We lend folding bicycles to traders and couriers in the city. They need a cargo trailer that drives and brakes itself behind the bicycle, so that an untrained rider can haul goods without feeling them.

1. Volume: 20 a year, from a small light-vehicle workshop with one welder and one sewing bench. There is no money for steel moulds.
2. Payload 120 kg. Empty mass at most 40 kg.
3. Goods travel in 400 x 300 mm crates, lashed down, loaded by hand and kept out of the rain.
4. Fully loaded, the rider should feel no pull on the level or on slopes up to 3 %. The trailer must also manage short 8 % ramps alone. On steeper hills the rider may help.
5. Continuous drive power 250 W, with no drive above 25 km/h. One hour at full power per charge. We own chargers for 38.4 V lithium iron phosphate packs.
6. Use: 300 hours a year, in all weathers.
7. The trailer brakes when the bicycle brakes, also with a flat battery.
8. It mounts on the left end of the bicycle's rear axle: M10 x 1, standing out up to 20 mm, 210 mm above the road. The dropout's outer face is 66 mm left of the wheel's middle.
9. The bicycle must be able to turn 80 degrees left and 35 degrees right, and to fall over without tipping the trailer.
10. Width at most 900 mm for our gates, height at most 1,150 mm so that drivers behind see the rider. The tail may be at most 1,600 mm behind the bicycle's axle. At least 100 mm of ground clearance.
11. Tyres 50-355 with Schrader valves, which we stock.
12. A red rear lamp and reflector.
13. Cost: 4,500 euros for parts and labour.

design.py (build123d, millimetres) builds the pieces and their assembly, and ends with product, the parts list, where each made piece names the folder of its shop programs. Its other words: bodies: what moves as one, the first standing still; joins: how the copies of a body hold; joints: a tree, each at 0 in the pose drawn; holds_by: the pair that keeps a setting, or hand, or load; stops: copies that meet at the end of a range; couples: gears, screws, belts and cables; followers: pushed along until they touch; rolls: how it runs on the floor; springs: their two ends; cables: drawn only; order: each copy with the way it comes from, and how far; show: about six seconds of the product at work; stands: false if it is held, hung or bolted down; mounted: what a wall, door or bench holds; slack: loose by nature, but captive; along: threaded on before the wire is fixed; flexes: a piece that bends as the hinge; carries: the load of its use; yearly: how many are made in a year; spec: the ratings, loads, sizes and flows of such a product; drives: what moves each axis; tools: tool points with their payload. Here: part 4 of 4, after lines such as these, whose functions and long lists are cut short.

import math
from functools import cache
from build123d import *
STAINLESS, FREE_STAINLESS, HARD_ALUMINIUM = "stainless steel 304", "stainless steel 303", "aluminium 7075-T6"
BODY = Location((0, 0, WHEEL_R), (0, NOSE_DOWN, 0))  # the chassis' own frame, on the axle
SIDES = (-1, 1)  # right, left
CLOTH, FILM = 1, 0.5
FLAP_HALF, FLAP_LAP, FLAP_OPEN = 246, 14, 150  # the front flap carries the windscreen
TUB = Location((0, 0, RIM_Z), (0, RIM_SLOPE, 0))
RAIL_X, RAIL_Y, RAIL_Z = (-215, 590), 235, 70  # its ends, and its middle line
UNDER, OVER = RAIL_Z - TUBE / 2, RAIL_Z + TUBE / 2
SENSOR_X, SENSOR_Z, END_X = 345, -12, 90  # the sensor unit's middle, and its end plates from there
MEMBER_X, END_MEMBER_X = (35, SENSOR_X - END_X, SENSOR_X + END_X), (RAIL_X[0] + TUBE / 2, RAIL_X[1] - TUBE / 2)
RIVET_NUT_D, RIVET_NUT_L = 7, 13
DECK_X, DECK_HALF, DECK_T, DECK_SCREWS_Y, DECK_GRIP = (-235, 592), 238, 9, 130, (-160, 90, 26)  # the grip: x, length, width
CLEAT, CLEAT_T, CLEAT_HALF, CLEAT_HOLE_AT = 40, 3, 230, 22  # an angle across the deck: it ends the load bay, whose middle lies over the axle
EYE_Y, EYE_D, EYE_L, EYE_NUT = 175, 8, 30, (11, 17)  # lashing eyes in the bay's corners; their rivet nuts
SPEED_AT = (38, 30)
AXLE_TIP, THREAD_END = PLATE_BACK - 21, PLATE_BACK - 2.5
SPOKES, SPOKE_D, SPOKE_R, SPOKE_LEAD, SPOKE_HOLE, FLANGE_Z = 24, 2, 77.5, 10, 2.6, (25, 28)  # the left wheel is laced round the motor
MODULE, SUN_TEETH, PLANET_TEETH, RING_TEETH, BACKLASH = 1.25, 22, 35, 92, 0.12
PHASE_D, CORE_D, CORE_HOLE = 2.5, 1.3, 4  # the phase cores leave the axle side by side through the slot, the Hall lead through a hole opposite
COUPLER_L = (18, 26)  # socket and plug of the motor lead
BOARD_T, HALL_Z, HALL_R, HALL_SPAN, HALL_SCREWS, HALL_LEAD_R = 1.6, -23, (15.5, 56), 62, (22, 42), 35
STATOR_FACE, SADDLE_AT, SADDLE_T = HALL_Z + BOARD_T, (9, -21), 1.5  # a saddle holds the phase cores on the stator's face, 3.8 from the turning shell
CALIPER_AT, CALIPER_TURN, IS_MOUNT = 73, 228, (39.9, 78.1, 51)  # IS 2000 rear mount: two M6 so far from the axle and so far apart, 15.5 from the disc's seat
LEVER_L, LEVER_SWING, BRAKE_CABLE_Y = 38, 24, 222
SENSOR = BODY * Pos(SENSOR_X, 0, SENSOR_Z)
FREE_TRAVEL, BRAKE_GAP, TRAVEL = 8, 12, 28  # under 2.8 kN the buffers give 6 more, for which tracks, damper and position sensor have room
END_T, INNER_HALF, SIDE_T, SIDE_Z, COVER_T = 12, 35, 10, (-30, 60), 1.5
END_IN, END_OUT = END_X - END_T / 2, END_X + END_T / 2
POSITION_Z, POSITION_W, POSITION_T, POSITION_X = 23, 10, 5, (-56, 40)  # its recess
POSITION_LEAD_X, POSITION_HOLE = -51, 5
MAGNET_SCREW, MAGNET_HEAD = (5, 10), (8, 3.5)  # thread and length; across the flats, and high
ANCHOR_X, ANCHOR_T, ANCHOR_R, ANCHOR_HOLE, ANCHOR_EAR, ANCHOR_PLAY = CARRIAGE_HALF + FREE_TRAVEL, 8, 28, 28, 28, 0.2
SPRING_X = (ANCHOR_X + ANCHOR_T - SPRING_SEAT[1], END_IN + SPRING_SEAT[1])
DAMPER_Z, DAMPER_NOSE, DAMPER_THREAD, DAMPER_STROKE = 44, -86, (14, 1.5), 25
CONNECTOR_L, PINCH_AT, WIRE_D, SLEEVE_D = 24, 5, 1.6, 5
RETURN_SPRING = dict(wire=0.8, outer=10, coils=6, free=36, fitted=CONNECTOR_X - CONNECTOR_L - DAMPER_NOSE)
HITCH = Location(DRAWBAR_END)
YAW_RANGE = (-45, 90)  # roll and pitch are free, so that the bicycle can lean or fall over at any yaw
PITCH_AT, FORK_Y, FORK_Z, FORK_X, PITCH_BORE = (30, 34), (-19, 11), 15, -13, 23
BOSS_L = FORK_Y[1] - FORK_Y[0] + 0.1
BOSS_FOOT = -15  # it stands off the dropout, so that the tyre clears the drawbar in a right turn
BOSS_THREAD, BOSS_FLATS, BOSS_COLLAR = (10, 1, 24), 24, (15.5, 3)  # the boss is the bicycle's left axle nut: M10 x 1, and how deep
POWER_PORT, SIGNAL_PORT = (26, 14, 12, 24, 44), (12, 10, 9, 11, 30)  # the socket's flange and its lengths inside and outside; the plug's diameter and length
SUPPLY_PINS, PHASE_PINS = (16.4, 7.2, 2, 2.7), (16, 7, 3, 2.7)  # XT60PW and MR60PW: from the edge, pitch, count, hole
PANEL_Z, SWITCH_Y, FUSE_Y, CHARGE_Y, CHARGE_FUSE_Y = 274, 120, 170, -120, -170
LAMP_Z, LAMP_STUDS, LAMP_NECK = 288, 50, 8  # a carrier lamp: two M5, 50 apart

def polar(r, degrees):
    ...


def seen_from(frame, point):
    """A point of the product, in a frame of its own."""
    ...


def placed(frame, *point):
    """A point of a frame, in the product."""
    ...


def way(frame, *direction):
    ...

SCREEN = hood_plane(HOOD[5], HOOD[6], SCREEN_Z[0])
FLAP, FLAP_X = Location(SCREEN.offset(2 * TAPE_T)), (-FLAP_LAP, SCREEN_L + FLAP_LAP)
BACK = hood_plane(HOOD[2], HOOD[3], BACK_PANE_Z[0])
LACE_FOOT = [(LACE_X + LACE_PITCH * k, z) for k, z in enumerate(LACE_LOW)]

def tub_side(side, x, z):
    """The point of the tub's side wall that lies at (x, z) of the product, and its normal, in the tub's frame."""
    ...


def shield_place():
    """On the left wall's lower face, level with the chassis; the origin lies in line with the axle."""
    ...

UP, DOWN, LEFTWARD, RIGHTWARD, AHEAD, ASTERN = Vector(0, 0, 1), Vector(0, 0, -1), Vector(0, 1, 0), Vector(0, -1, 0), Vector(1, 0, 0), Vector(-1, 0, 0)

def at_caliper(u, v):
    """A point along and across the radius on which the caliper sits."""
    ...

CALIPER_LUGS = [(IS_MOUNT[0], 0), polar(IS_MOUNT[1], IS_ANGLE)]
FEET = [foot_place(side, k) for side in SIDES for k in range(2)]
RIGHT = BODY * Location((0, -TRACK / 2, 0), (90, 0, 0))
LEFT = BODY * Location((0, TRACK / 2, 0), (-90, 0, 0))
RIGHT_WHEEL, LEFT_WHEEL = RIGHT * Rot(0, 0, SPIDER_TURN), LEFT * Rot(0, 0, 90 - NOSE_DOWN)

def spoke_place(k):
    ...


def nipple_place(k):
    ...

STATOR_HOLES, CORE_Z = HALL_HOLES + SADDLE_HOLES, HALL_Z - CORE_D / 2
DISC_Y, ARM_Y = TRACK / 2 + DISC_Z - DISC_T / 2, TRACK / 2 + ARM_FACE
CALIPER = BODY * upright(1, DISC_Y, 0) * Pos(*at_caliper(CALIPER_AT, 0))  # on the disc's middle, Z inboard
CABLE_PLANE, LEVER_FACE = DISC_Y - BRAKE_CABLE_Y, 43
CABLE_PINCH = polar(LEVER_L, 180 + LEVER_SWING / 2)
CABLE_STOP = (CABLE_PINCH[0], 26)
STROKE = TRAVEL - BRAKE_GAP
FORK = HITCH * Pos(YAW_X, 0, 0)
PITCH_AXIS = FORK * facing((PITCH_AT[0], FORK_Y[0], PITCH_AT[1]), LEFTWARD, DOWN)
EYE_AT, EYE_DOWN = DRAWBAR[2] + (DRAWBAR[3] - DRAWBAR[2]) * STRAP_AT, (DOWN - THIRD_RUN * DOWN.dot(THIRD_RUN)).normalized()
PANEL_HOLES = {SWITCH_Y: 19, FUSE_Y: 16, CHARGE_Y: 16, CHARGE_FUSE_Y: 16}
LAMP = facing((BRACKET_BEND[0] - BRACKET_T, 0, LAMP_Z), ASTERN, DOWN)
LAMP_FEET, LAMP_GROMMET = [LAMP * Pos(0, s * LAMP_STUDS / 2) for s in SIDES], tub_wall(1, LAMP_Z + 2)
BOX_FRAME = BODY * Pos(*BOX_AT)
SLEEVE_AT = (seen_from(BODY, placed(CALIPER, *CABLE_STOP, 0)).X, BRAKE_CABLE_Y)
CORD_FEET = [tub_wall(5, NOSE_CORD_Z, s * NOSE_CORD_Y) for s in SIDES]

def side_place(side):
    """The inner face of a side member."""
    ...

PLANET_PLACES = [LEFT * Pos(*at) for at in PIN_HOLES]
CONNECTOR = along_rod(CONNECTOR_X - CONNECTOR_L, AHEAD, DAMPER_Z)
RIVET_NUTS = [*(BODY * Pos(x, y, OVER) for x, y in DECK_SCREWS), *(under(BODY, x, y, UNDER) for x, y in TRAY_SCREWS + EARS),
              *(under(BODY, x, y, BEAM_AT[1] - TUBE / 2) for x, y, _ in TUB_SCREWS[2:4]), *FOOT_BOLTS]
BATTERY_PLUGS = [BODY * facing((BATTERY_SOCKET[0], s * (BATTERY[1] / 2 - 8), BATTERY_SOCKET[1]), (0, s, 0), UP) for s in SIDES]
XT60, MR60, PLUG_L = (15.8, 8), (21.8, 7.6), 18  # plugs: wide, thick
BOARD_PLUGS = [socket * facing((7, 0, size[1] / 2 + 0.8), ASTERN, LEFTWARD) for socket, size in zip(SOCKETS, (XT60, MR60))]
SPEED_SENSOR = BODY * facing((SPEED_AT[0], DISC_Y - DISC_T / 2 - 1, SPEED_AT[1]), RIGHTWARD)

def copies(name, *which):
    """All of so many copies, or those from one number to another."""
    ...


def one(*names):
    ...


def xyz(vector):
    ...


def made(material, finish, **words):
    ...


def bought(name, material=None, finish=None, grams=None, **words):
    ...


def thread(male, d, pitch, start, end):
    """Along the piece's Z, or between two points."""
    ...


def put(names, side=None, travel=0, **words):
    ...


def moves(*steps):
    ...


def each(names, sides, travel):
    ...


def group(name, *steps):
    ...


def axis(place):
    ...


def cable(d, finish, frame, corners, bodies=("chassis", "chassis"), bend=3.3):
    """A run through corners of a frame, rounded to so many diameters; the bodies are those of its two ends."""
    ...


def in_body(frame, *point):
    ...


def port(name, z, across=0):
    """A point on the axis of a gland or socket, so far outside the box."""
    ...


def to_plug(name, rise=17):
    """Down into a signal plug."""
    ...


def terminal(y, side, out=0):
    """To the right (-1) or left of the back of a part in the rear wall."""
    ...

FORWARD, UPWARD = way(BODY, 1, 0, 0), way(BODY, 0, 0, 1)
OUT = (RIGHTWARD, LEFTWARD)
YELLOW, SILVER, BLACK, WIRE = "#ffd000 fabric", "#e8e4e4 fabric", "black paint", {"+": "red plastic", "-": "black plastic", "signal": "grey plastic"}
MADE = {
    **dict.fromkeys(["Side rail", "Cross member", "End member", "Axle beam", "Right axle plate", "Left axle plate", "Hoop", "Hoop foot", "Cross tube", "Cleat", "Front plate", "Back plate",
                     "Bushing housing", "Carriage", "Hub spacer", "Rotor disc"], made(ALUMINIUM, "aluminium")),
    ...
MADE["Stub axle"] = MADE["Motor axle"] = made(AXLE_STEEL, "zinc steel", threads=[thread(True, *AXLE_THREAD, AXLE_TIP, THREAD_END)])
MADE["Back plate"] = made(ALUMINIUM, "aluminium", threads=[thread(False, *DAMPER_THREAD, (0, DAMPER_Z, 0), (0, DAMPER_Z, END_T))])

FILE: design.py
MADE["Hitch boss"] = made(FREE_STAINLESS, "stainless steel", threads=[thread(False, *BOSS_THREAD[:2], BOSS_FOOT, BOSS_FOOT + BOSS_THREAD[2])])
STANDARD = {
    "ISO7380 M3x6": ["Hall screw", "Saddle screw", "Board screw"], "ISO7380 M4x8": ["Lid screw"], "ISO7380 M4x10": ["Sensor cover screw"], "ISO7380 M6x8": ["Sleeve screw"], "ISO7380 M5x10": ["Disc screw"],
    "ISO7380 M5x12": ["Pan screw", "Tray screw", "Carriage screw"], "ISO7380 M5x25": ["Floor screw"], "ISO7380 M5x16": ["Bracket screw"], "ISO7380 M6x12": ["Caliper screw"], "ISO7380 M6x16": ["Arm screw"],
    "ISO7380 M6x40": ["Drawbar bolt"], "ISO7380 M8x20": ["Hub screw"], "ISO4762 M4x35": ["Cover screw"], "ISO4762 M4x16": ["Bushing screw"], "ISO4762 M5x20": ["Side screw"],
    "ISO4762 M5x30": ["Box screw"], "ISO4762 M6x16": ["Sensor screw"], "ISO10642 M5x16": ["Hoop screw"], "ISO10642 M5x20": ["Deck screw"], "ISO4026 M4x6": ["Pinch screw"],
    "ISO7089 M5": ["Tray washer", "Strap washer", "Box washer", "Lamp washer"], "ISO7089 M8": ["Knuckle washer"], "ISO7089 M16": ["Axle washer"], "ISO4032 M16x1.5": ["Axle nut"],
    "ISO7040 M5": ["Strap nut", "Lamp nut", "Bracket nut"], "ISO7040 M6": ["Drawbar nut", "Eye nut"], "ISO7040 M8": ["Knuckle nut"], "ISO4035 M6": ["Adjuster nut"], "ISO4035 M8x1": ["Speed sensor nut"],
    "ISO2338 4x16": ["Side dowel"], "ISO2338 5x30": ["Yaw stop"],
    "INSERT M3x5": ["Post insert"], "INSERT M4x6": ["Lid insert"], "CLINCH M5": ["Clinch nut"], "STUD M5x15": ["Strap stud"], "GLAND M16": ["Motor gland"], "ORING 133x1.5": ["Cover seal"],
    **{f"BEARING {size}": [f"{name} inner", f"{name} outer"] for name, size in (("Wheel bearing", 6003), ("Shell bearing", 6004), ("Cover bearing", 6001), ("Rotor bearing", 6802), ("Planet bearing", 608), ("Roller", 626))},
}
LOCKS = {name: " with thread lock" for names in STANDARD.values() for name in names if name.endswith("screw") and name != "Bracket screw" or name == "Axle nut"}
LOCKS |= {f"{name} screw": " with nylon patch" for name in ("Pan", "Floor", "Box", "Lid", "Board")}  # a liquid lock would crack the plastics
PLATED = [name for standard, names in STANDARD.items() for name in names if standard.startswith("ISO") and name != "Hub screw" and not standard.startswith("ISO2338")]
MOTOR, CALIPER_UNIT, DAMPER = "frameless brushless motor 36 V 250 W, 18 slots, 20 poles, 100 x 24", "cable disc brake caliper, IS 2000 rear mount, for a disc of 160, with its return spring", "hydraulic damper M14 x 1.5, stroke 25, slow return"
CALIPER_THREADS = [thread(False, 6, 1, *((Rot(0, 0, CALIPER_TURN) * Pos(u - CALIPER_AT, v, z)).position for z in (4, DISC_Y - ARM_Y))) for u, v in CALIPER_LUGS]
BOUGHT = {
    "Rivet nut": bought("flush rivet nut M5", "aluminium", "aluminium", threads=[thread(False, 5, 0.8, 0, -RIVET_NUT_L)]),
    "Eye rivet nut": bought("flush rivet nut M8", "steel", "zinc steel", threads=[thread(False, EYE_D, 1.25, 0, -EYE_NUT[1])]),
    "Lashing eye": bought("eye bolt M8 x 30 with thread lock", "steel", "zinc steel", threads=[thread(True, EYE_D, 1.25, 0, -EYE_L)]),
    "Strap eye": bought("eye bolt M6 x 40", "steel", "zinc steel", threads=[thread(True, 6, 1, 0, -40)]), "Safety strap": bought("safety strap: polyester cord sling with snap hook, 5 kN", "fabric", "black fabric", 40),
    "Hook tape": bought("hook tape 16", "fabric", "black fabric"), "Loop tape": bought("loop tape 16", "fabric", "black fabric"),
    "Left rim": bought("welded rim ETRTO 25-355, 24 holes", "aluminium", BLACK), "Wire saddle": bought("cable saddle 8 x 2.5", "PA6", "white plastic"),
    "Rail plug": bought("ribbed plug for square tube 30 x 3", "HDPE", "black plastic"),
    "Tub spacer": bought("spacer 5.3 x 15 x 12", "aluminium", "aluminium"), **dict.fromkeys(["Tub washer", "Bracket washer"], bought("wide washer ISO 7093 M5", STAINLESS, "stainless steel")),
    "Hub washer": bought("thick washer DIN 7349 M8", "steel", "blackened steel"), "Grommet": bought("grommet 10 x 5", "rubber EPDM", "black rubber"),
    "Tub button": bought("lacing button, long neck", "PA6", "black plastic"), "Cloth button": bought("lacing button", "PA6", "light grey plastic"), "Press stud": bought("capped stud 28", "PA6", "light grey plastic"),
    **dict.fromkeys(["Lacing", "Nose cord"], bought("shock cord 4", "rubber", "black rubber")), **dict.fromkeys(["Rear piping", "Front piping"], bought("piping cord 4", "fabric", "black fabric")),
    "Tyre": bought("tyre 50-355", "rubber", "black rubber", 450), "Inner tube": bought("inner tube 50-355, Schrader valve", "rubber", "black rubber", 110),
    "Spoke": bought("spoke 2 x 96", STAINLESS, "blackened steel", flexible=True, threads=[thread(True, SPOKE_D, 0.45, *(seen_from(spoke_place(0), placed(nipple_place(0), 0, 0, z)) for z in (0, -11)))]),
    "Nipple": bought("spoke nipple 2 x 13", "brass", "blackened steel", threads=[thread(False, SPOKE_D, 0.45, 2.2, -11)]),
    "Stator": bought(MOTOR, "steel", "copper", 1150, threads=[thread(False, 3, 0.5, (*at, STATOR_FACE), (*at, STATOR_FACE + 7)) for at in STATOR_HOLES]), "Magnet ring": bought(MOTOR, "steel", "steel", 560),
    "Stator key": bought("parallel key DIN 6885 A 6 x 6 x 10", "steel C45", "steel"),
    **dict.fromkeys(["Stator circlip", "Boss circlip"], bought("circlip DIN 471 20 x 1.2", "spring steel", "blackened steel")),
    "Planet circlip": bought("bore snap ring SB 22, without lugs", "spring steel", "blackened steel"), "Planet clip": bought("circlip DIN 471 8 x 0.8", "spring steel", "blackened steel"),
    "Sealing washer": bought("bonded seal M4", "steel", "zinc steel"),
    "Lip seal": bought("shaft seal 25 x 32 x 6", "rubber NBR", "black rubber"), "Brake disc": bought("brake disc 160, six bolts", "stainless steel 420", "stainless steel"),
    "Caliper body": bought(CALIPER_UNIT, "aluminium", BLACK, 150, threads=CALIPER_THREADS), "Caliper lever": bought(CALIPER_UNIT, "steel", "zinc steel", 40),
    "Speed sensor": bought("inductive sensor M8 x 1, 12 V, 3 kHz", STAINLESS, "stainless steel", 15, threads=[thread(True, 8, 1, 0, 38)]),
    "Ball bushing": bought("self-aligning ball bushing 25 x 40 x 58 with wipers, 0.5 degrees, 6.7 kN (SSEM25WW)", "steel", "steel", 110),
    "Position sensor": bought("contactless linear Hall position sensor, stroke 70, 5 V 25 mA, output 0.5 to 4.5 V, from 30 mT, IP67, with lead", "PBT-GF30", "black plastic", 8),
    "Magnet screw": bought("magnet screw M5 x 10, hexagon head with magnet N42SH 5 x 2, with thread lock", STAINLESS, "stainless steel", 3, threads=[thread(True, MAGNET_SCREW[0], 0.8, 0, -MAGNET_SCREW[1])]),
    "Damper body": bought(DAMPER, "steel", "blackened steel", 60, threads=[thread(True, *DAMPER_THREAD, 0, -30)]),
    "Damper rod": bought(DAMPER, "steel", "chrome", 12, threads=[thread(True, 5, 0.8, RETURN_SPRING["fitted"], RETURN_SPRING["fitted"] + 6)]),
    "Damper nut": bought("damper lock nut M14 x 1.5", "steel", "blackened steel", threads=[thread(False, *DAMPER_THREAD, 0, 5)]),
    "Cable adjuster": bought("cable adjuster M6", "brass", "chrome", threads=[thread(True, 6, 1, -14, 8)]),
    "Spring clip": bought("R-clip 1.6", "spring steel", "zinc steel"), "Pitch bush": bought("polymer plain bush 20 x 23 x 30", "acetal (POM)", "dark grey plastic"),
    "Battery": bought("LiFePO4 battery 12S 38.4 V 10 Ah, IP65, with BMS, thermistor and 30 A protection", "ABS", "dark blue plastic", 3900),
    **dict.fromkeys(["Battery plug", "Supply plug"], bought("plug XT60, 30 A", "PA6", "yellow plastic", 4)), "Supply socket": bought("board socket XT60PW, 30 A", "PA6", "yellow plastic", 5),
    "Motor socket": bought("motor socket, 3 power and 5 signal poles, 30 A peak, IP66", "PA6", "black plastic", 6), "Motor plug": bought("motor plug, 3 power and 5 signal poles, 30 A peak, IP66", "TPU", "black plastic", 8),
    "Phase plug": bought("plug MR60, 3 x 30 A", "PA6", "yellow plastic", 5), "Phase socket": bought("board socket MR60PW, 3 x 30 A", "PA6", "yellow plastic", 6),
    "Power inlet": bought("panel socket M20, 2 poles, 30 A, IP67", "PA6", "black plastic", 15, threads=[thread(True, 20, 1, 0, POWER_PORT[2])]),
    "Inlet plug": bought("cable plug M20, 2 poles, 30 A, IP67", "PA6", "black plastic", 22, threads=[thread(False, 20, 1, POWER_PORT[2] - 5, POWER_PORT[2])]),
    "Signal socket": bought("panel socket M8, 3 poles, IP67", "brass", "chrome", 6, threads=[thread(True, 8, 1, 0, SIGNAL_PORT[2])]),
    "Signal plug": bought("cable plug M8, 3 poles, IP67", "TPU", "black plastic", 6, threads=[thread(False, 8, 1, SIGNAL_PORT[2] - 5, SIGNAL_PORT[2])]),
    **{name: bought(f"JST XH header and plug, {poles} poles", "PA6", "white plastic") for name, poles in (("Link plug", 13), ("Hall plug", 5), ("Sensor plug", 3), ("Lamp plug", 2))},
    "Main switch": bought("key switch 48 V 30 A, IP67", "brass", "chrome", 45, threads=[thread(True, PANEL_HOLES[SWITCH_Y], 1, 0, -12)]),
    "Fuse holder": bought("panel fuse holder with fuse 20 A 58 V", "PA6", "black plastic", 15, threads=[thread(True, PANEL_HOLES[FUSE_Y], 1, 0, -12)]),
    "Charge fuse holder": bought("panel fuse holder with fuse 5 A 58 V", "PA6", "black plastic", 15, threads=[thread(True, PANEL_HOLES[CHARGE_FUSE_Y], 1, 0, -12)]),
    "Charge socket": bought("charge socket 48 V 4 A with cap", "brass", "chrome", 20, threads=[thread(True, PANEL_HOLES[CHARGE_Y], 1, 0, -12)]),
    "Rear lamp": bought("LED rear lamp 12 V 0.6 W with red reflector", "PC", "red plastic", 35, threads=[thread(True, 5, 0.8, *((0, s * LAMP_STUDS / 2, z) for z in (0, -13))) for s in SIDES]),
    **{name: bought(f"panel nut M{d} x {pitch}", "brass", "chrome", threads=[thread(False, d, pitch, 0, height)])
       for name, d, pitch, height in (("Switch nut", 19, 1, 3), ("Panel nut", 16, 1, 3), ("Inlet nut", 20, 1, 4), ("Signal socket nut", 8, 1, 3), ("Motor gland nut", 16, 1.5, 4))},
}

LACED = len(LACE_FOOT)
FRAME_JOINS = [
    *([rail, member, "weld"] for rail in copies("Side rail", 2) for member in copies("Cross member", 3) + copies("End member", 2)),
    *([plate, tube, "weld"] for plate, rail in zip(one("Right axle plate", "Left axle plate"), copies("Side rail", 2)) for tube in (rail, "Axle beam-1")),
    *([nut, tube, "crimp"] for nut, tube in zip(copies("Rivet nut", len(RIVET_NUTS)), [t for t in (*copies("End member", 2), "Cross member-2", *copies("Side rail", 2), *copies("Cross member", 2), "Axle beam-1", *sorted(copies("Side rail", 2) * 2)) for _ in SIDES])),
    *([nut, ("End member-1", "Cross member-2")[k // 2], "crimp"] for k, nut in enumerate(copies("Eye rivet nut", 4))),
    # the plugs hold by ribs, which are not drawn
    *([plug, f"Side rail-{k // 2 + 1}", "press"] for k, plug in enumerate(copies("Rail plug", 4))),
    *([hoop_, tube, "weld"] for hoop_ in copies("Hoop", 2) for tube in copies("Cross tube", 2)), *([foot_, f"Hoop-{k // 2 + 1}", "weld"] for k, foot_ in enumerate(copies("Hoop foot", 4))),
    ["Heat shield-1", "Tub-1", "glue"],
    # buttons are riveted behind the wall or the cloth; the heads are not drawn
    *([button, "Tub-1", "crimp"] for button in copies("Tub button", 2 * LACED + 2)),
]
CANOPY_JOINS = [
    *([name, "Hood panel-1", "sew"] for name in one("Right ridge band", "Left ridge band", "Flap hinge", "Rear window", "Nose binding", "Tail binding", "Rear piping", "Front piping") + copies("Nose cord", 2) + copies("Hook tape", 2)),
    *([name, "Front flap-1", "sew"] for name in one("Windscreen", "Flap hinge") + copies("Loop tape", 2)),
    *([f"{name}-{k}", f"Cheek-{k}", "sew"] for k in (1, 2) for name in ("Side panel", "Rear binding", "Front binding", "Patch ring")),
    *([band_, f"Cheek-{k}", "sew"] for k, band_ in enumerate(one("Right ridge band", "Left ridge band"), 1)),
    *([f"Side window-{k}", f"Side panel-{k}", "sew"] for k in (1, 2)),
    *([stud, f"{name}-{k // 2 + 1}", "crimp"] for k, stud in enumerate(copies("Press stud", 4)) for name in ("Cheek", "Side panel")),
    *([button, f"Side panel-{k // (LACED - 1) + 1}", "crimp"] for k, button in enumerate(copies("Cloth button", 2 * LACED - 2))),
    # the cords are stretched round the buttons, and knotted at their ends only
    *([f"Lacing-{k // (LACED - 1) + 1}", button, "tie"] for k, button in enumerate(copies("Cloth button", 2 * LACED - 2))),
    *([f"Lacing-{k // LACED + 1}", button, "tie"] for k, button in enumerate(copies("Tub button", 2 * LACED))),
    *([f"Nose cord-{k}", f"Tub button-{2 * LACED + k}", "tie"] for k in (1, 2)),
]
DRIVE_JOINS = [
    *([ring_, "Wheel spider-1", "press"] for ring_ in copies("Wheel bearing outer", 2)), ["Shell bearing outer-1", "Hub shell-1", "press"], ["Cover bearing outer-1", "Hub cover-1", "press"],
    ["Lip seal-1", "Hub shell-1", "press"], *([ring_, "Rotor disc-1", "press"] for ring_ in copies("Rotor bearing outer", 2)), ["Sun gear-1", "Rotor disc-1", "press"], ["Magnet ring-1", "Rotor disc-1", "glue"],
    *([f"Planet pin-{k}", "Planet carrier-1", "press"] for k in (1, 2, 3)), *([f"Planet bearing outer-{k}", f"Planet gear-{k}", "press"] for k in (1, 2, 3)),
    *([f"Planet clip-{k}", f"Planet pin-{k}", "snap"] for k in (1, 2, 3)), *([f"Planet circlip-{k}", f"Planet gear-{k}", "snap"] for k in (1, 2, 3)), ["Stator circlip-1", "Motor axle-1", "snap"],
    # the socket is potted; the plug holds by its contacts and a collar
    ["Motor socket-1", "Motor axle-1", "glue"], ["Motor plug-1", "Motor socket-1", "press"],
    # air pressure holds the beads in the rim; the rim tape is left out
    *([f"Tyre-{k}", rim_, "press"] for k, rim_ in enumerate(one("Wheel spider", "Left rim"), 1)),
]

SENSOR_JOINS = [
    *([f"Roller pin-{k}", "Carriage-1", "press"] for k in (1, 2)), *([f"Roller inner-{k}", f"Roller pin-{k}", "press"] for k in (1, 2)),
    ["Position sensor-1", "Left side member-1", "glue"],  # bedded in elastic MS polymer, which seals its lead's hole too
    *([dowel, one("Right side member", "Left side member")[k // 2], "press"] for k, dowel in enumerate(copies("Side dowel", 4))),
    ["Buffer-1", "Back plate-1", "glue"], ["Buffer-2", "Front plate-1", "glue"],
    ["Yaw stop-1", "Hitch body-1", "press"], ["Pitch bush-1", "Hitch body-1", "press"], ["Safety strap-1", "Strap eye-1", "tie"],
    ["Boss circlip-1", "Hitch boss-1", "snap"], ["Spring clip-1", "Yaw pin-1", "clamp"],
]
ELECTRIC_JOINS = [
    *([name, "Battery tray-1", "press"] for name in copies("Clinch nut", 2) + copies("Strap stud", 2)), ["Battery pad-1", "Battery strap-1", "glue"],
    # plugs hold by their sprung contacts
    *([plug, "Battery-1", "press"] for plug in copies("Battery plug", 2)), ["Supply plug-1", "Supply socket-1", "press"], ["Phase plug-1", "Phase socket-1", "press"],
    # the knurled inserts are melted in
    *([insert, "Electronics box-1", "press"] for insert in copies("Post insert", 8) + copies("Lid insert", 6)),
    *([name, "Drive board-1", "solder"] for name in one("Supply socket", "Phase socket", "Link plug")),
    *([name, "Control board-1", "solder"] for name in ["Link plug-2", "Hall plug-1", "Lamp plug-1", *copies("Sensor plug", 2)]),
]


def rings(name, k=1):
    return [f"{name} inner-{k}", f"{name} outer-{k}"]


def tyre_on(k):
    """Tube and tyre are levered over the rim."""
    return [put(f"Inner tube-{k}", in_place="opened"), put(f"Tyre-{k}", in_place="opened")]


def end_plate_order(name, k):
    out = FORWARD * SIDES[k]
    return [put(name), group(f"housing {k + 1}", put(f"Bushing housing-{k + 1}"), put(f"Ball bushing-{k + 1}", -out, 65)), put(f"@housing {k + 1}", out, 10),
            put(copies("Bushing screw", 4 * k + 1, 4 * k + 4), out, 20), put(f"Buffer-{k + 1}", -out, 10)]


CHASSIS_ORDER = [
    put("Side rail-1"), put(copies("Cross member", 3) + copies("End member", 2), LEFTWARD, 30), put("Side rail-2", LEFTWARD, 30), put("Right axle plate-1", RIGHTWARD, 30),
    put("Axle beam-1", -UPWARD, 60), put("Left axle plate-1", LEFTWARD, 30), put(copies("Rivet nut", 6) + copies("Eye rivet nut", 4), UPWARD, 20), put(copies("Rivet nut", 7, 16), -UPWARD, 20),
    *each([copies("Rivet nut", 17, 20), copies("Rivet nut", 21, 24)], OUT, 20),
    *each(copies("Rail plug", 4), (-FORWARD, FORWARD) * 2, 15),
]
SENSOR_ORDER = [
    group("front plate", *end_plate_order("Front plate-1", 1), group("adjuster", put("Cable adjuster-1"), put("Adjuster nut-1", -FORWARD, 20)), put("@adjuster", FORWARD, 20)),
    group("back plate", *end_plate_order("Back plate-1", 0), put(one("Damper body", "Damper rod"), -FORWARD, 60), put("Damper nut-1", -FORWARD, 80), put("Return spring-1", FORWARD, 40),
          put("Connecting piece-1", FORWARD, 20), *each(copies("Pinch screw", 2), (-UPWARD, UPWARD), 9)),
    group("right side", put("Right side member-1"), put(copies("Side dowel", 2), LEFTWARD, 20)),
    group("left side", put("Left side member-1"), put(copies("Side dowel", 3, 4), RIGHTWARD, 20), put("Position sensor-1", RIGHTWARD, 15)),
    group("sensor unit", put("Carriage-1"), put("Pull rod-1", FORWARD, 220), *each(copies("Roller pin", 2), OUT, 35), *each([rings("Roller", k) for k in (1, 2)], OUT, 10), put("Magnet screw-1", LEFTWARD, 15),
          put("Driver-1", UPWARD, 20), put(copies("Carriage screw", 2), UPWARD, 40), *each(copies("Anchor piece", 2), (-FORWARD, FORWARD), 220), *each(one("End spring", "Tow spring"), (-FORWARD, FORWARD), 220),
          put("@back plate", -FORWARD, 170), put("@front plate", FORWARD, 200), put("@right side", RIGHTWARD, 20), put("@left side", LEFTWARD, 20), put(copies("Side screw", 4), RIGHTWARD, 25),
          put(copies("Side screw", 5, 8), LEFTWARD, 25), put("Sensor cover-1", -UPWARD, 20), put(copies("Sensor cover screw", 4), -UPWARD, 15), put("Sensor cover-2", UPWARD, 20),
          put(copies("Sensor cover screw", 5, 8), UPWARD, 15)),
    put("@sensor unit", -UPWARD, 40), put(copies("Sensor screw", 4), UPWARD, 50), put("Signal plug-3", FORWARD, 12),
]
ELECTRIC_ORDER = [
    group("drive board", put("Drive board-1"), put(one("Supply socket", "Phase socket", "Link plug"), UPWARD, 15), put(one("Supply plug", "Phase plug"), -FORWARD, 15)),
    group("control board", put("Control board-1"), put(["Link plug-2", "Hall plug-1", "Lamp plug-1", *copies("Sensor plug", 2)], UPWARD, 15)),
    group("box", put("Electronics box-1"), put(copies("Post insert", 8) + copies("Lid insert", 6), UPWARD, 60), put("Motor gland-1", -FORWARD, 20),
          put([*one("Motor gland nut", "Power inlet"), *copies("Signal socket", 2)], FORWARD, 20), put("Signal socket-3", -FORWARD, 20), put(["Inlet nut-1", *copies("Signal socket nut", 2)], -FORWARD, 15),
          put("Signal socket nut-3", FORWARD, 15), put("@drive board", path=moves(FORWARD * -3, UPWARD * 60)),
          put("@control board", path=moves(FORWARD * -3, UPWARD * 60)), put(copies("Board screw", 8), UPWARD, 60), put("Lid gasket-1", UPWARD, 20), put("Box lid-1", UPWARD, 20), put(copies("Lid screw", 6), UPWARD, 20)),
    put("@box", path=moves(UPWARD * -2, FORWARD * 130, UPWARD * -120)), put(copies("Box washer", 4), -UPWARD, 20), put(copies("Box screw", 4), -UPWARD, 35),
    group("tray", put("Battery tray-1"), put(copies("Clinch nut", 2), UPWARD, 10), put(copies("Strap stud", 2), -UPWARD, 15)),
    put("@tray", -UPWARD, 30), put(copies("Tray washer", 4), -UPWARD, 10), put(copies("Tray screw", 4), -UPWARD, 20),
]
HOOP_ORDER = [
    *(group(f"hoop {k + 1}", put(f"Hoop-{k + 1}"), *(put(f"Hoop foot-{n + 1}", way(FEET[n], 0, -1, 0), 45) for n in (2 * k, 2 * k + 1))) for k in range(2)),
    group("cage", put("@hoop 1"), put(copies("Cross tube", 2), LEFTWARD, 20), put("@hoop 2", LEFTWARD, 20)), put("@cage", UPWARD, 80),
    *each([copies("Hoop screw", 4), copies("Hoop screw", 5, 8)], OUT, 20),
]
TUB_ORDER = [
    group("tub", put("Tub-1"), *each(copies("Tub button", 2 * LACED), [way(TUB, *tub_side(s, *p)[1]) for s in SIDES for p in LACE_FOOT], 10), put(copies("Tub button", 2 * LACED + 1, 2 * LACED + 2), axis(CORD_FEET[0]), 10),
          put("Grommet-1", -UPWARD, 10), put("Heat shield-1", axis(shield_place()), 10), put(["Grommet-2", *one("Main switch", "Fuse holder", "Charge fuse holder", "Charge socket")], axis(LAMP_GROMMET), 40),
          put(["Switch nut-1", *copies("Panel nut", 3)], -axis(LAMP_GROMMET), 35),
          group("lamp", put("Lamp bracket-1"), put("Rear lamp-1", ASTERN, 20), put(copies("Lamp washer", 2), AHEAD, 15), put(copies("Lamp nut", 2), AHEAD, 15)), put("@lamp", axis(LAMP_GROMMET), 20),
          put(copies("Bracket screw", 2), axis(LAMP_GROMMET), 20), put(copies("Bracket washer", 2), -axis(LAMP_GROMMET), 15), put(copies("Bracket nut", 2), -axis(LAMP_GROMMET), 15)),
    put(copies("Tub spacer", 3), -UPWARD, 20), put("@tub", turn={"at": xyz(placed(BODY, RAIL_X[1], 0, 30)), "axis": [0, 1, 0], "angle": -12}, path=moves(FORWARD * 60, UPWARD * -420)),  # the nose goes over the rod, then the tail swings up
    put(copies("Tub washer", 5), -UPWARD, 10), put(copies("Pan screw", 2) + copies("Floor screw", 3), -UPWARD, 30),
]
WHEEL_ORDER = [
    put("Axle arm-1", RIGHTWARD, 30), put(copies("Arm screw", 2), RIGHTWARD, 30), put("Torque arm-1", LEFTWARD, 30), put(copies("Arm screw", 3, 4), LEFTWARD, 30),
    put("Speed sensor-1", LEFTWARD, 50), put("Speed sensor nut-1", LEFTWARD, 30),
    group("right wheel", put("Wheel spider-1"), put(rings("Wheel bearing", 1), LEFTWARD, 15), put("Hub spacer-1", RIGHTWARD, 60), put(rings("Wheel bearing", 2), RIGHTWARD, 15),
          *tyre_on(1), put("Stub axle-1", LEFTWARD, 70), put("Hub washer-1", RIGHTWARD, 10), put("Hub screw-1", RIGHTWARD, 25)),
    put("@right wheel", RIGHTWARD, 70),
    group("stator", put("Stator-1"), put("Hall board-1", RIGHTWARD, 15), put("Wire saddle-1", RIGHTWARD, 15), put(copies("Hall screw", 2) + copies("Saddle screw", 2), RIGHTWARD, 15)),
    group("rotor", put("Rotor disc-1"), *each([rings("Rotor bearing", k) for k in (1, 2)], [LEFTWARD] * 2, 30), put("Sun gear-1", LEFTWARD, 20), put("Magnet ring-1", RIGHTWARD, 45)),
    *(group(f"planet {k}", put(f"Planet gear-{k}"), put(rings("Planet bearing", k), RIGHTWARD, 15), put(f"Planet circlip-{k}", RIGHTWARD, 10)) for k in (1, 2, 3)),
    group("carrier", put("Planet carrier-1"), put(copies("Planet pin", 3), RIGHTWARD, 15), *(put(f"@planet {k}", RIGHTWARD, 20) for k in (1, 2, 3)), put(copies("Planet clip", 3), RIGHTWARD, 10)),
    group("cover", put("Hub cover-1"), put(rings("Cover bearing"), RIGHTWARD, 25), put("Cover seal-1", RIGHTWARD, 10)),
    group("left wheel", put("Hub shell-1"), put("Left rim-1", LEFTWARD, 90), put(copies("Spoke", SPOKES), in_place="threaded"),
          *each(copies("Nipple", SPOKES), [axis(LEFT_WHEEL * nipple_place(k)) for k in range(SPOKES)], 30), *tyre_on(2),
          put(rings("Shell bearing"), LEFTWARD, 90), put("Lip seal-1", RIGHTWARD, 10), put("Motor axle-1", RIGHTWARD, 125), put("Stator key-1", UPWARD, 8), put("@stator", LEFTWARD, 95), put("Stator circlip-1", LEFTWARD, 70),
          put("@rotor", LEFTWARD, 85), put("Rotor sleeve-1", LEFTWARD, 55), put("Ring gear-1", LEFTWARD, 40), put("@carrier", LEFTWARD, 40), put("@cover", LEFTWARD, 30),
          put(copies("Sealing washer", 6), LEFTWARD, 20), put(copies("Cover screw", 6), LEFTWARD, 40), put("Brake disc-1", RIGHTWARD, 60), put(copies("Disc screw", 6), RIGHTWARD, 20), put("Motor socket-1", RIGHTWARD, 15)),
    put("@left wheel", LEFTWARD, 70), *(put(f"{name}-{k}", path=moves(OUT[k - 1] * -50, UPWARD * 130)) for name in ("Axle washer", "Axle nut") for k in (1, 2)),
    put("Motor plug-1", RIGHTWARD, 15), put(one("Caliper body", "Caliper lever"), way(BODY, at_caliper(1, 0)[0], 0, at_caliper(1, 0)[1]), 45), put(copies("Caliper screw", 2), path=moves(RIGHTWARD * 80, UPWARD * -100)),
]
HITCH_ORDER = [
    put("Drawbar-1", FORWARD, 70),
    *each([copies("Drawbar bolt", 2), copies("Drawbar nut", 2)], OUT, 45), put("Strap eye-1", EYE_DOWN, 45), put("Eye nut-1", -EYE_DOWN, 20),
    group("knuckle", put("Roll sleeve-1"), put("Knuckle-1", AHEAD, 55), put("Knuckle washer-1", ASTERN, 20), put("Knuckle nut-1", ASTERN, 20)),
    put("@knuckle", AHEAD, 50), *each(copies("Sleeve screw", 2), OUT, 10),
    group("hitch", put("Hitch body-1"), put("Yaw stop-1", DOWN, 35), put("Pitch bush-1", LEFTWARD, 35), put("Hitch boss-1", RIGHTWARD, 40), put("Boss circlip-1", LEFTWARD, 10)),
    # the clip is pushed through the pin and springs over it
    put("@hitch", AHEAD, 40), put("Yaw pin-1", UP, 70), put("Spring clip-1", in_place="opened"), put("Safety strap-1", in_place="tied"),
]
CLOSING_ORDER = [
    # the looms of the tub and the speed sensor are plugged in last
    put(["Inlet plug-1", *copies("Signal plug", 2)], path=moves(FORWARD * -36, UPWARD * 100)), put("Battery-1", UPWARD, 110), *each(copies("Battery plug", 2), OUT, 15), group("strap", put("Battery strap-1"), put("Battery pad-1", -UPWARD, 90)), put("@strap", UPWARD, 100),
    put(copies("Strap washer", 2), UPWARD, 20), put(copies("Strap nut", 2), UPWARD, 20), put("Deck-1", UPWARD, 100), put(copies("Deck screw", 6), UPWARD, 30),
    put("Cleat-1", UPWARD, 30), put(copies("Lashing eye", 4), UPWARD, 40),
    *(group(f"side {k}", put(f"Side panel-{k}"), put(f"Side window-{k}", -OUT[k - 1], 10), put(f"Cheek-{k}", OUT[k - 1], 10), put([f"Rear binding-{k}", f"Front binding-{k}", f"Patch ring-{k}", *copies("Press stud", 2 * k - 1, 2 * k),
            *copies("Cloth button", (k - 1) * (LACED - 1) + 1, k * (LACED - 1))], OUT[k - 1], 10)) for k in (1, 2)),
    group("flap", put("Front flap-1"), put(["Windscreen-1", *copies("Loop tape", 2)], -SCREEN.z_dir, 10)),
    group("canopy", put("Hood panel-1"), put(["Flap hinge-1", *copies("Hook tape", 2)], SCREEN.z_dir, 10), put("@flap", SCREEN.z_dir, 10), put("Rear window-1", -BACK.z_dir, 10), *each(one("Right ridge band", "Left ridge band"), OUT, 30),
          # the piping is sewn on along its line
          *each(["@side 1", "@side 2"], OUT, 30), put("Nose binding-1", AHEAD, 30), put("Tail binding-1", ASTERN, 10), put(one("Rear piping", "Front piping"), in_place="threaded")),
    put("@canopy", UP, 850), put(copies("Lacing", 2) + copies("Nose cord", 2), in_place="tied"),
]

BATTERY_POLES = [in_body(BATTERY_PLUGS[1], s * 3.6, 0, PLUG_L) for s in SIDES]
ADJUSTER_END, CALIPER_STOP = in_body(SENSOR, END_OUT + 11, 0, DAMPER_Z), in_body(CALIPER, *CABLE_STOP, CABLE_PLANE)
SLEEVE_RUN = [ADJUSTER_END, (520, 0, ADJUSTER_END[2]), (520, BRAKE_CABLE_Y, 44), (*SLEEVE_AT, 44), CALIPER_STOP]
WALL_X, WALL_Z = terminal(FUSE_Y, 1)[::2]
POWER_D, CHARGE_D, SIGNAL_D, LAMP_D, MOTOR_LEAD_D, ON_STATOR = 3.4, 2.4, 3, 4, 7, STATOR_FACE - PHASE_D / 2
CHARGE_POLES = [in_body(BATTERY_PLUGS[0], s * 3.6, 0, PLUG_L) for s in SIDES]


def to_supply(x, side):
    """Across at x, and into the plug on the box."""
    return [(x, *port("supply", 0, side * 3.6)[1:]), port("supply", POWER_PORT[4], side * 3.6)]


def phase_core(k):
    """Along the axle's bore, out through the slot, under the saddle, and up to its own coil."""
    across, coil_ = k * (PHASE_D + 0.05), polar(41, -80 + 20 * k)
    return [(across, 0, -34), (across, 0, ON_STATOR), (across, -28, ON_STATOR), (*coil_, ON_STATOR + 3)]


# Rails. 38.4 V, 13 A at most: battery, fuse 20 A, key switch, inlet, drive board; 2.5 mm2. The charge socket feeds the battery's own BMS with 4 A, through a fuse of 5 A.
# 12 V, 0.5 A: the drive board's converter, for gate drivers, phase relays, control board, speed sensor and lamp. 5 V, 0.1 A: the control board, for position sensor and Hall latches.
# Motor: the drive board's bridge, 15 A and 30 A peak, measured by the shunt between storage and bridge; three phases of 2.1 mm2 PTFE in the motor lead, through its plug and the hollow axle.
# The key is the stop: with it off, the two phase relays are open and the towed motor feeds nothing. The controller opens them too above 28 km/h, or 46 V, and when the position sensor reads under 0.25 or over 4.75 V.
# Hall board: the control board, five cores in the motor lead. Position sensor, speed sensor and lamp: the control board, a lead and a plug each.
# Friction brake: the wire from the connecting piece; it needs no current.
# A sheathed lead is drawn as one cable, and the ties that hold the leads to the frame are left out
CABLES = [
    cable(POWER_D, WIRE["+"], BODY, [BATTERY_POLES[1], (BATTERY_POLES[1][0], 195, BATTERY_POLES[1][2]), (WALL_X, 195, WALL_Z), terminal(FUSE_Y, 1)]),
    cable(POWER_D, WIRE["+"], BODY, [terminal(FUSE_Y, -1), terminal(SWITCH_Y, 1)]),
    cable(POWER_D, WIRE["+"], BODY, [terminal(SWITCH_Y, -1), terminal(SWITCH_Y, -1, 18), (-195, 94, 20), (-195, 186, 20), (-10, 186, 20), *to_supply(-10, 1)]),
    cable(POWER_D, WIRE["-"], BODY, [BATTERY_POLES[0], (BATTERY_POLES[0][0], 178, BATTERY_POLES[0][2]), (-20, 178, BATTERY_POLES[0][2]), *to_supply(-20, -1)]),
    *(cable(POWER_D, WIRE[pole], BODY, [port("supply", -POWER_PORT[1], side * 3.6), in_body(BOARD_PLUGS[0], side * 3.6, 0, PLUG_L)]) for pole, side in zip("-+", SIDES)),
    cable(CHARGE_D, WIRE["+"], BODY, [CHARGE_POLES[1], (CHARGE_POLES[1][0], -195, CHARGE_POLES[1][2]), (WALL_X, -195, WALL_Z), terminal(CHARGE_FUSE_Y, -1)]),
    cable(CHARGE_D, WIRE["+"], BODY, [terminal(CHARGE_FUSE_Y, 1), terminal(CHARGE_Y, -1)]),
    cable(CHARGE_D, WIRE["-"], BODY, [CHARGE_POLES[0], (CHARGE_POLES[0][0], -178, CHARGE_POLES[0][2]), (-195, -178, CHARGE_POLES[0][2]), (-195, -96, CHARGE_POLES[0][2]), terminal(CHARGE_Y, 1, 18), terminal(CHARGE_Y, 1)]),
    cable(MOTOR_LEAD_D, "black rubber", LEFT, [(0, 0, -34), (0, 0, AXLE_TIP + 10)]),
    cable(MOTOR_LEAD_D, "black rubber", BODY, [in_body(LEFT, 0, 0, AXLE_TIP - sum(COUPLER_L)), (0, 55, 0), (0, 55, 66), (0, port("motor", 0)[1], 66), (0, *port("motor", 0)[1:]), port("motor", -10)]),
    *(cable(PHASE_D, WIRE["-"], BODY, [port("motor", -10), port("motor", -14), *(in_body(BOARD_PLUGS[1], PHASE_PINS[1] * k, 0, PLUG_L + out) for out in (4, 0))]) for k in (-1, 0, 1)),
    *(cable(PHASE_D, WIRE["-"], LEFT, phase_core(k), bend=3) for k in (-1, 0, 1)),
    cable(CORE_D, WIRE["signal"], LEFT, [(0, 2.4, -34), (0, 2.4, CORE_Z), (0, HALL_LEAD_R, CORE_Z)]),
    cable(CORE_D, WIRE["signal"], BODY, [port("motor", -10), port("motor", -18), in_body(BOX_FRAME, -66, 30, 38), *to_plug("hall")]),
    cable(LAMP_D, WIRE["signal"], BODY, [in_body(LAMP, 0, 0, -8), in_body(LAMP_GROMMET, 0, 0, 5), in_body(LAMP_GROMMET, 0, 0, -26), (-205, 30, 10), (-205, 193, 10), (-28, 193, 10), (-28, *port("lamp", 0)[1:]),
                                         port("lamp", SIGNAL_PORT[4])]),
    cable(SIGNAL_D, WIRE["signal"], BODY, [in_body(SPEED_SENSOR, 0, 0, 41), (SPEED_AT[0], 216, SPEED_AT[1]), (12, 216, 42), (12, 135, 42), (0, port("speed", 0)[1], 42), (0, *port("speed", 0)[1:]), port("speed", SIGNAL_PORT[4])]),
    cable(SIGNAL_D, WIRE["signal"], BODY, [in_body(side_place(1), POSITION_LEAD_X, POSITION_Z, -SIDE_T), (SENSOR_X + POSITION_LEAD_X, *port("sensor", 0)[1:]), port("sensor", SIGNAL_PORT[4])]),
    *(cable(SIGNAL_D, WIRE["signal"], BODY, [port(name, -SIGNAL_PORT[1]), port(name, -depth), *to_plug(plug)]) for name, depth, plug in (("lamp", 25, "lamp"), ("speed", 25, "speed"), ("sensor", 18, "slide"))),
    cable(1.2, WIRE["signal"], BODY, [*to_plug("drive link", 10)[::-1], *to_plug("control link", 10)]),
    cable(SLEEVE_D, "black rubber", BODY, SLEEVE_RUN, bend=9),
    cable(WIRE_D, "stainless steel", BODY, [in_body(CONNECTOR, 0, 0, CONNECTOR_L - 8), *SLEEVE_RUN[1:-1], in_body(CALIPER, CABLE_PINCH[0], CABLE_PINCH[1] + 5, CABLE_PLANE)], ("brake rod", "caliper lever"), 9 * SLEEVE_D / WIRE_D),
]

product = {
    "name": "Self-driving bicycle trailer",
    "yearly": 20,
    "pieces": {**{name: {"folder": name.lower().replace(" ", "_"), **words} for name, words in MADE.items()},
               **{name: bought(standard + LOCKS.get(name, ""), finish="zinc steel" if name in PLATED else None)
                  for standard, names in STANDARD.items() for name in names}, **BOUGHT},
    "bodies": {
        "chassis": ["Side rail-1"],
        "right wheel": one("Wheel spider", "Tyre", "Inner tube") + copies("Wheel bearing outer", 2),
        "left wheel": ["Tyre-2", "Inner tube-2", *one("Left rim", "Hub shell", "Hub cover", "Cover seal", "Lip seal", "Ring gear", "Brake disc", "Shell bearing outer", "Cover bearing outer"),
                       *copies("Spoke", SPOKES), *copies("Nipple", SPOKES), *copies("Sealing washer", 6), *copies("Cover screw", 6), *copies("Disc screw", 6)],
        "rotor": one("Rotor disc", "Magnet ring", "Sun gear") + copies("Rotor bearing outer", 2),
        **{f"planet {k}": [f"Planet gear-{k}", f"Planet bearing outer-{k}", f"Planet circlip-{k}"] for k in (1, 2, 3)},
        # the rollers' outer rings turn in their tracks, but have no joints here
        "slide": one("Pull rod", "Carriage", "Driver", "Magnet screw", "Drawbar", "Roll sleeve", "Strap eye", "Eye nut", "Safety strap") + [c for name in ("Roller pin", "Roller inner", "Roller outer", "Carriage screw", "Drawbar bolt", "Drawbar nut", "Sleeve screw") for c in copies(name, 2)],
        "rear anchor": one("Anchor piece", "End spring"), "front anchor": ["Anchor piece-2", "Tow spring-1"],
        "flap": one("Front flap", "Windscreen") + copies("Loop tape", 2),
        "brake rod": one("Damper rod", "Connecting piece") + copies("Pinch screw", 2), "caliper lever": ["Caliper lever-1"],
        "knuckle": one("Knuckle", "Knuckle washer", "Knuckle nut"), "fork": one("Hitch body", "Yaw stop", "Pitch bush"), "yaw pin": one("Yaw pin", "Spring clip"), "boss": one("Hitch boss", "Boss circlip"),
    },
    "joins": FRAME_JOINS + CANOPY_JOINS + DRIVE_JOINS + SENSOR_JOINS + ELECTRIC_JOINS,
    "joints": [
        {"name": "right wheel", "type": "hinge", "on": "chassis", "moves": "right wheel", "at": xyz(RIGHT.position), "axis": [0, 1, 0]},
        {"name": "left wheel", "type": "hinge", "on": "chassis", "moves": "left wheel", "at": xyz(LEFT.position), "axis": [0, 1, 0]},
        {"name": "rotor", "type": "hinge", "on": "chassis", "moves": "rotor", "at": xyz(placed(LEFT, 0, 0, 8)), "axis": [0, 1, 0]},
        *({"name": f"planet {k}", "type": "hinge", "on": "chassis", "moves": f"planet {k}", "at": xyz(placed(place, 0, 0, 33)), "axis": [0, 1, 0]} for k, place in enumerate(PLANET_PLACES, 1)),
        {"name": "sensor slide", "type": "slide", "on": "chassis", "moves": "slide", "at": xyz(SENSOR.position), "axis": xyz(FORWARD), "range": [-TRAVEL, TRAVEL], "holds_by": "load"},
        {"name": "rear anchor", "type": "slide", "on": "chassis", "moves": "rear anchor", "at": xyz(placed(SENSOR, -ANCHOR_X - ANCHOR_T / 2, 0, 0)), "axis": xyz(-FORWARD), "range": [0, TRAVEL - FREE_TRAVEL]},
        {"name": "front anchor", "type": "slide", "on": "chassis", "moves": "front anchor", "at": xyz(placed(SENSOR, ANCHOR_X + ANCHOR_T / 2, 0, 0)), "axis": xyz(FORWARD), "range": [0, TRAVEL - FREE_TRAVEL]},
        {"name": "brake rod", "type": "slide", "on": "chassis", "moves": "brake rod", "at": xyz(placed(SENSOR, DAMPER_NOSE - 6, 0, DAMPER_Z)), "axis": xyz(-FORWARD), "range": [0, STROKE]},
        {"name": "caliper lever", "type": "hinge", "on": "chassis", "moves": "caliper lever", "at": xyz(placed(CALIPER, 0, 0, 36)), "axis": [0, 1, 0], "range": [0, LEVER_SWING]},
        {"name": "hitch roll", "type": "hinge", "on": "slide", "moves": "knuckle", "at": xyz(placed(HITCH, -12, 0, 0)), "axis": [1, 0, 0], "holds_by": "load"},
        # in a right turn the bicycle's tyre meets the drawbar at about 41 degrees, before the pin that keeps the loose hitch from folding
        {"name": "hitch yaw", "type": "hinge", "on": "knuckle", "moves": "fork", "at": xyz(FORK.position), "axis": [0, 0, 1], "range": list(YAW_RANGE), "holds_by": "load"},
        {"name": "yaw pin", "type": "hinge", "on": "fork", "moves": "yaw pin", "at": xyz(placed(FORK, 0, 0, FORK_Z - 4)), "axis": [0, 0, 1], "slack": True},
        {"name": "hitch pitch", "type": "hinge", "on": "fork", "moves": "boss", "at": xyz(placed(PITCH_AXIS, 0, 0, BOSS_L / 2)), "axis": [0, 1, 0], "holds_by": "load"},
        {"name": "front flap", "type": "hinge", "on": "chassis", "moves": "flap", "at": xyz(placed(FLAP, -FLAP_LAP, 0, CLOTH)), "axis": [0, -1, 0], "range": [0, FLAP_OPEN], "flexes": "Flap hinge-1", "holds_by": "hand"},
    ],
    "stops": [
        *({"joint": "sensor slide", "at": s * TRAVEL, "between": ["Carriage-1", f"Anchor piece-{k}"]} for k, s in enumerate(SIDES, 1)),
        *({"joint": joint, "at": at, "between": [f"Anchor piece-{k}", stop]} for k, joint in enumerate(("rear anchor", "front anchor"), 1)
          for at, stop in ((0, "Left side member-1"), (TRAVEL - FREE_TRAVEL, f"Buffer-{k}"))),
        {"joint": "hitch yaw", "at": YAW_RANGE[0], "between": one("Yaw stop", "Knuckle")}, {"joint": "hitch yaw", "at": YAW_RANGE[1], "between": one("Hitch body", "Knuckle")},
    ],
    "couples": [
        *({"follows": f"planet {k}", "drive": "left wheel", "ratio": RING_TEETH / PLANET_TEETH, "between": [f"Planet gear-{k}", "Ring gear-1"]} for k in (1, 2, 3)),
        {"follows": "rotor", "drive": "planet 1", "ratio": -PLANET_TEETH / SUN_TEETH, "between": one("Sun gear", "Planet gear")},
        {"follows": "caliper lever", "drive": "brake rod", "ratio": LEVER_SWING / STROKE, "cable": True},
    ],
    "followers": [
        {"joint": "rear anchor", "between": ["Anchor piece-1", "Carriage-1"], "toward": -1}, {"joint": "front anchor", "between": ["Anchor piece-2", "Carriage-1"], "toward": -1},
        {"joint": "brake rod", "between": one("Connecting piece", "Driver"), "toward": -1},
    ],
    "springs": [
        *({"copy": copy, "from": ["chassis", xyz(placed(SENSOR, s * SPRING_X[1], 0, 0))], "to": [body, xyz(placed(SENSOR, s * SPRING_X[0], 0, 0))]}
          for copy, s, body in zip(one("End spring", "Tow spring"), SIDES, ("rear anchor", "front anchor"))),
        {"copy": "Return spring-1", "from": ["chassis", xyz(placed(SENSOR, DAMPER_NOSE, 0, DAMPER_Z))], "to": ["brake rod", xyz(CONNECTOR.position)]},
    ],
    "rolls": {"along": [1, 0, 0], "wheels": [["right wheel", "Tyre-1"], ["left wheel", "Tyre-2"]], "driven_by": "left wheel"},
    # 1.13 N m/A at the wheel: 15 A, and 30 A on a hill. Above 12 km/h the controller holds the power to 250 W, and it eases off when the bridge is hot
    "drives": [{"joint": "left wheel", "by": one("Stator", "Magnet ring"), "rated": 17, "peak": 34, "speed": 1745}],
    # the hitch carries 43 N empty, and 50 to 80 with the payload in the load bay, by its height; slide, drawbar and frame bear the 280 N of one in the middle of the deck
    "tools": [{"on": "Deck-1", "at": xyz(placed(BODY, (DECK_X[0] + MEMBER_X[1] - CLEAT_HOLE_AT) / 2, 0, OVER + DECK_T)), "payload_kg": 120}],
    "carries": [{"on": ["Deck-1"], "newtons": 1200}],
    "cables": CABLES,
    "order": CHASSIS_ORDER + ELECTRIC_ORDER + SENSOR_ORDER + HOOP_ORDER + TUB_ORDER + WHEEL_ORDER + HITCH_ORDER + CLOSING_ORDER,
    "show": [{"move": {"sensor slide": 20, "left wheel": 360}, "seconds": 2}, {"move": {"hitch yaw": 50, "hitch roll": 25, "hitch pitch": 15, "sensor slide": 0, "left wheel": 720}, "seconds": 2},
             {"move": {"hitch yaw": 0, "hitch roll": 0, "hitch pitch": 0, "sensor slide": -TRAVEL, "left wheel": 860}, "seconds": 1.5}, {"move": {"sensor slide": 0, "front flap": 110}, "seconds": 1},
             {"move": {"front flap": 0}, "seconds": 0.7}],
    "stands": False,
    "mounted": ["Hitch boss-1"],
    "spec": {"size": [None, 750, 1050], "grams": 33000, "volts": 38.4, "watts": 250, "run_hours": 1, "mates": [["Hitch boss-1", "M10x1"]]},
}
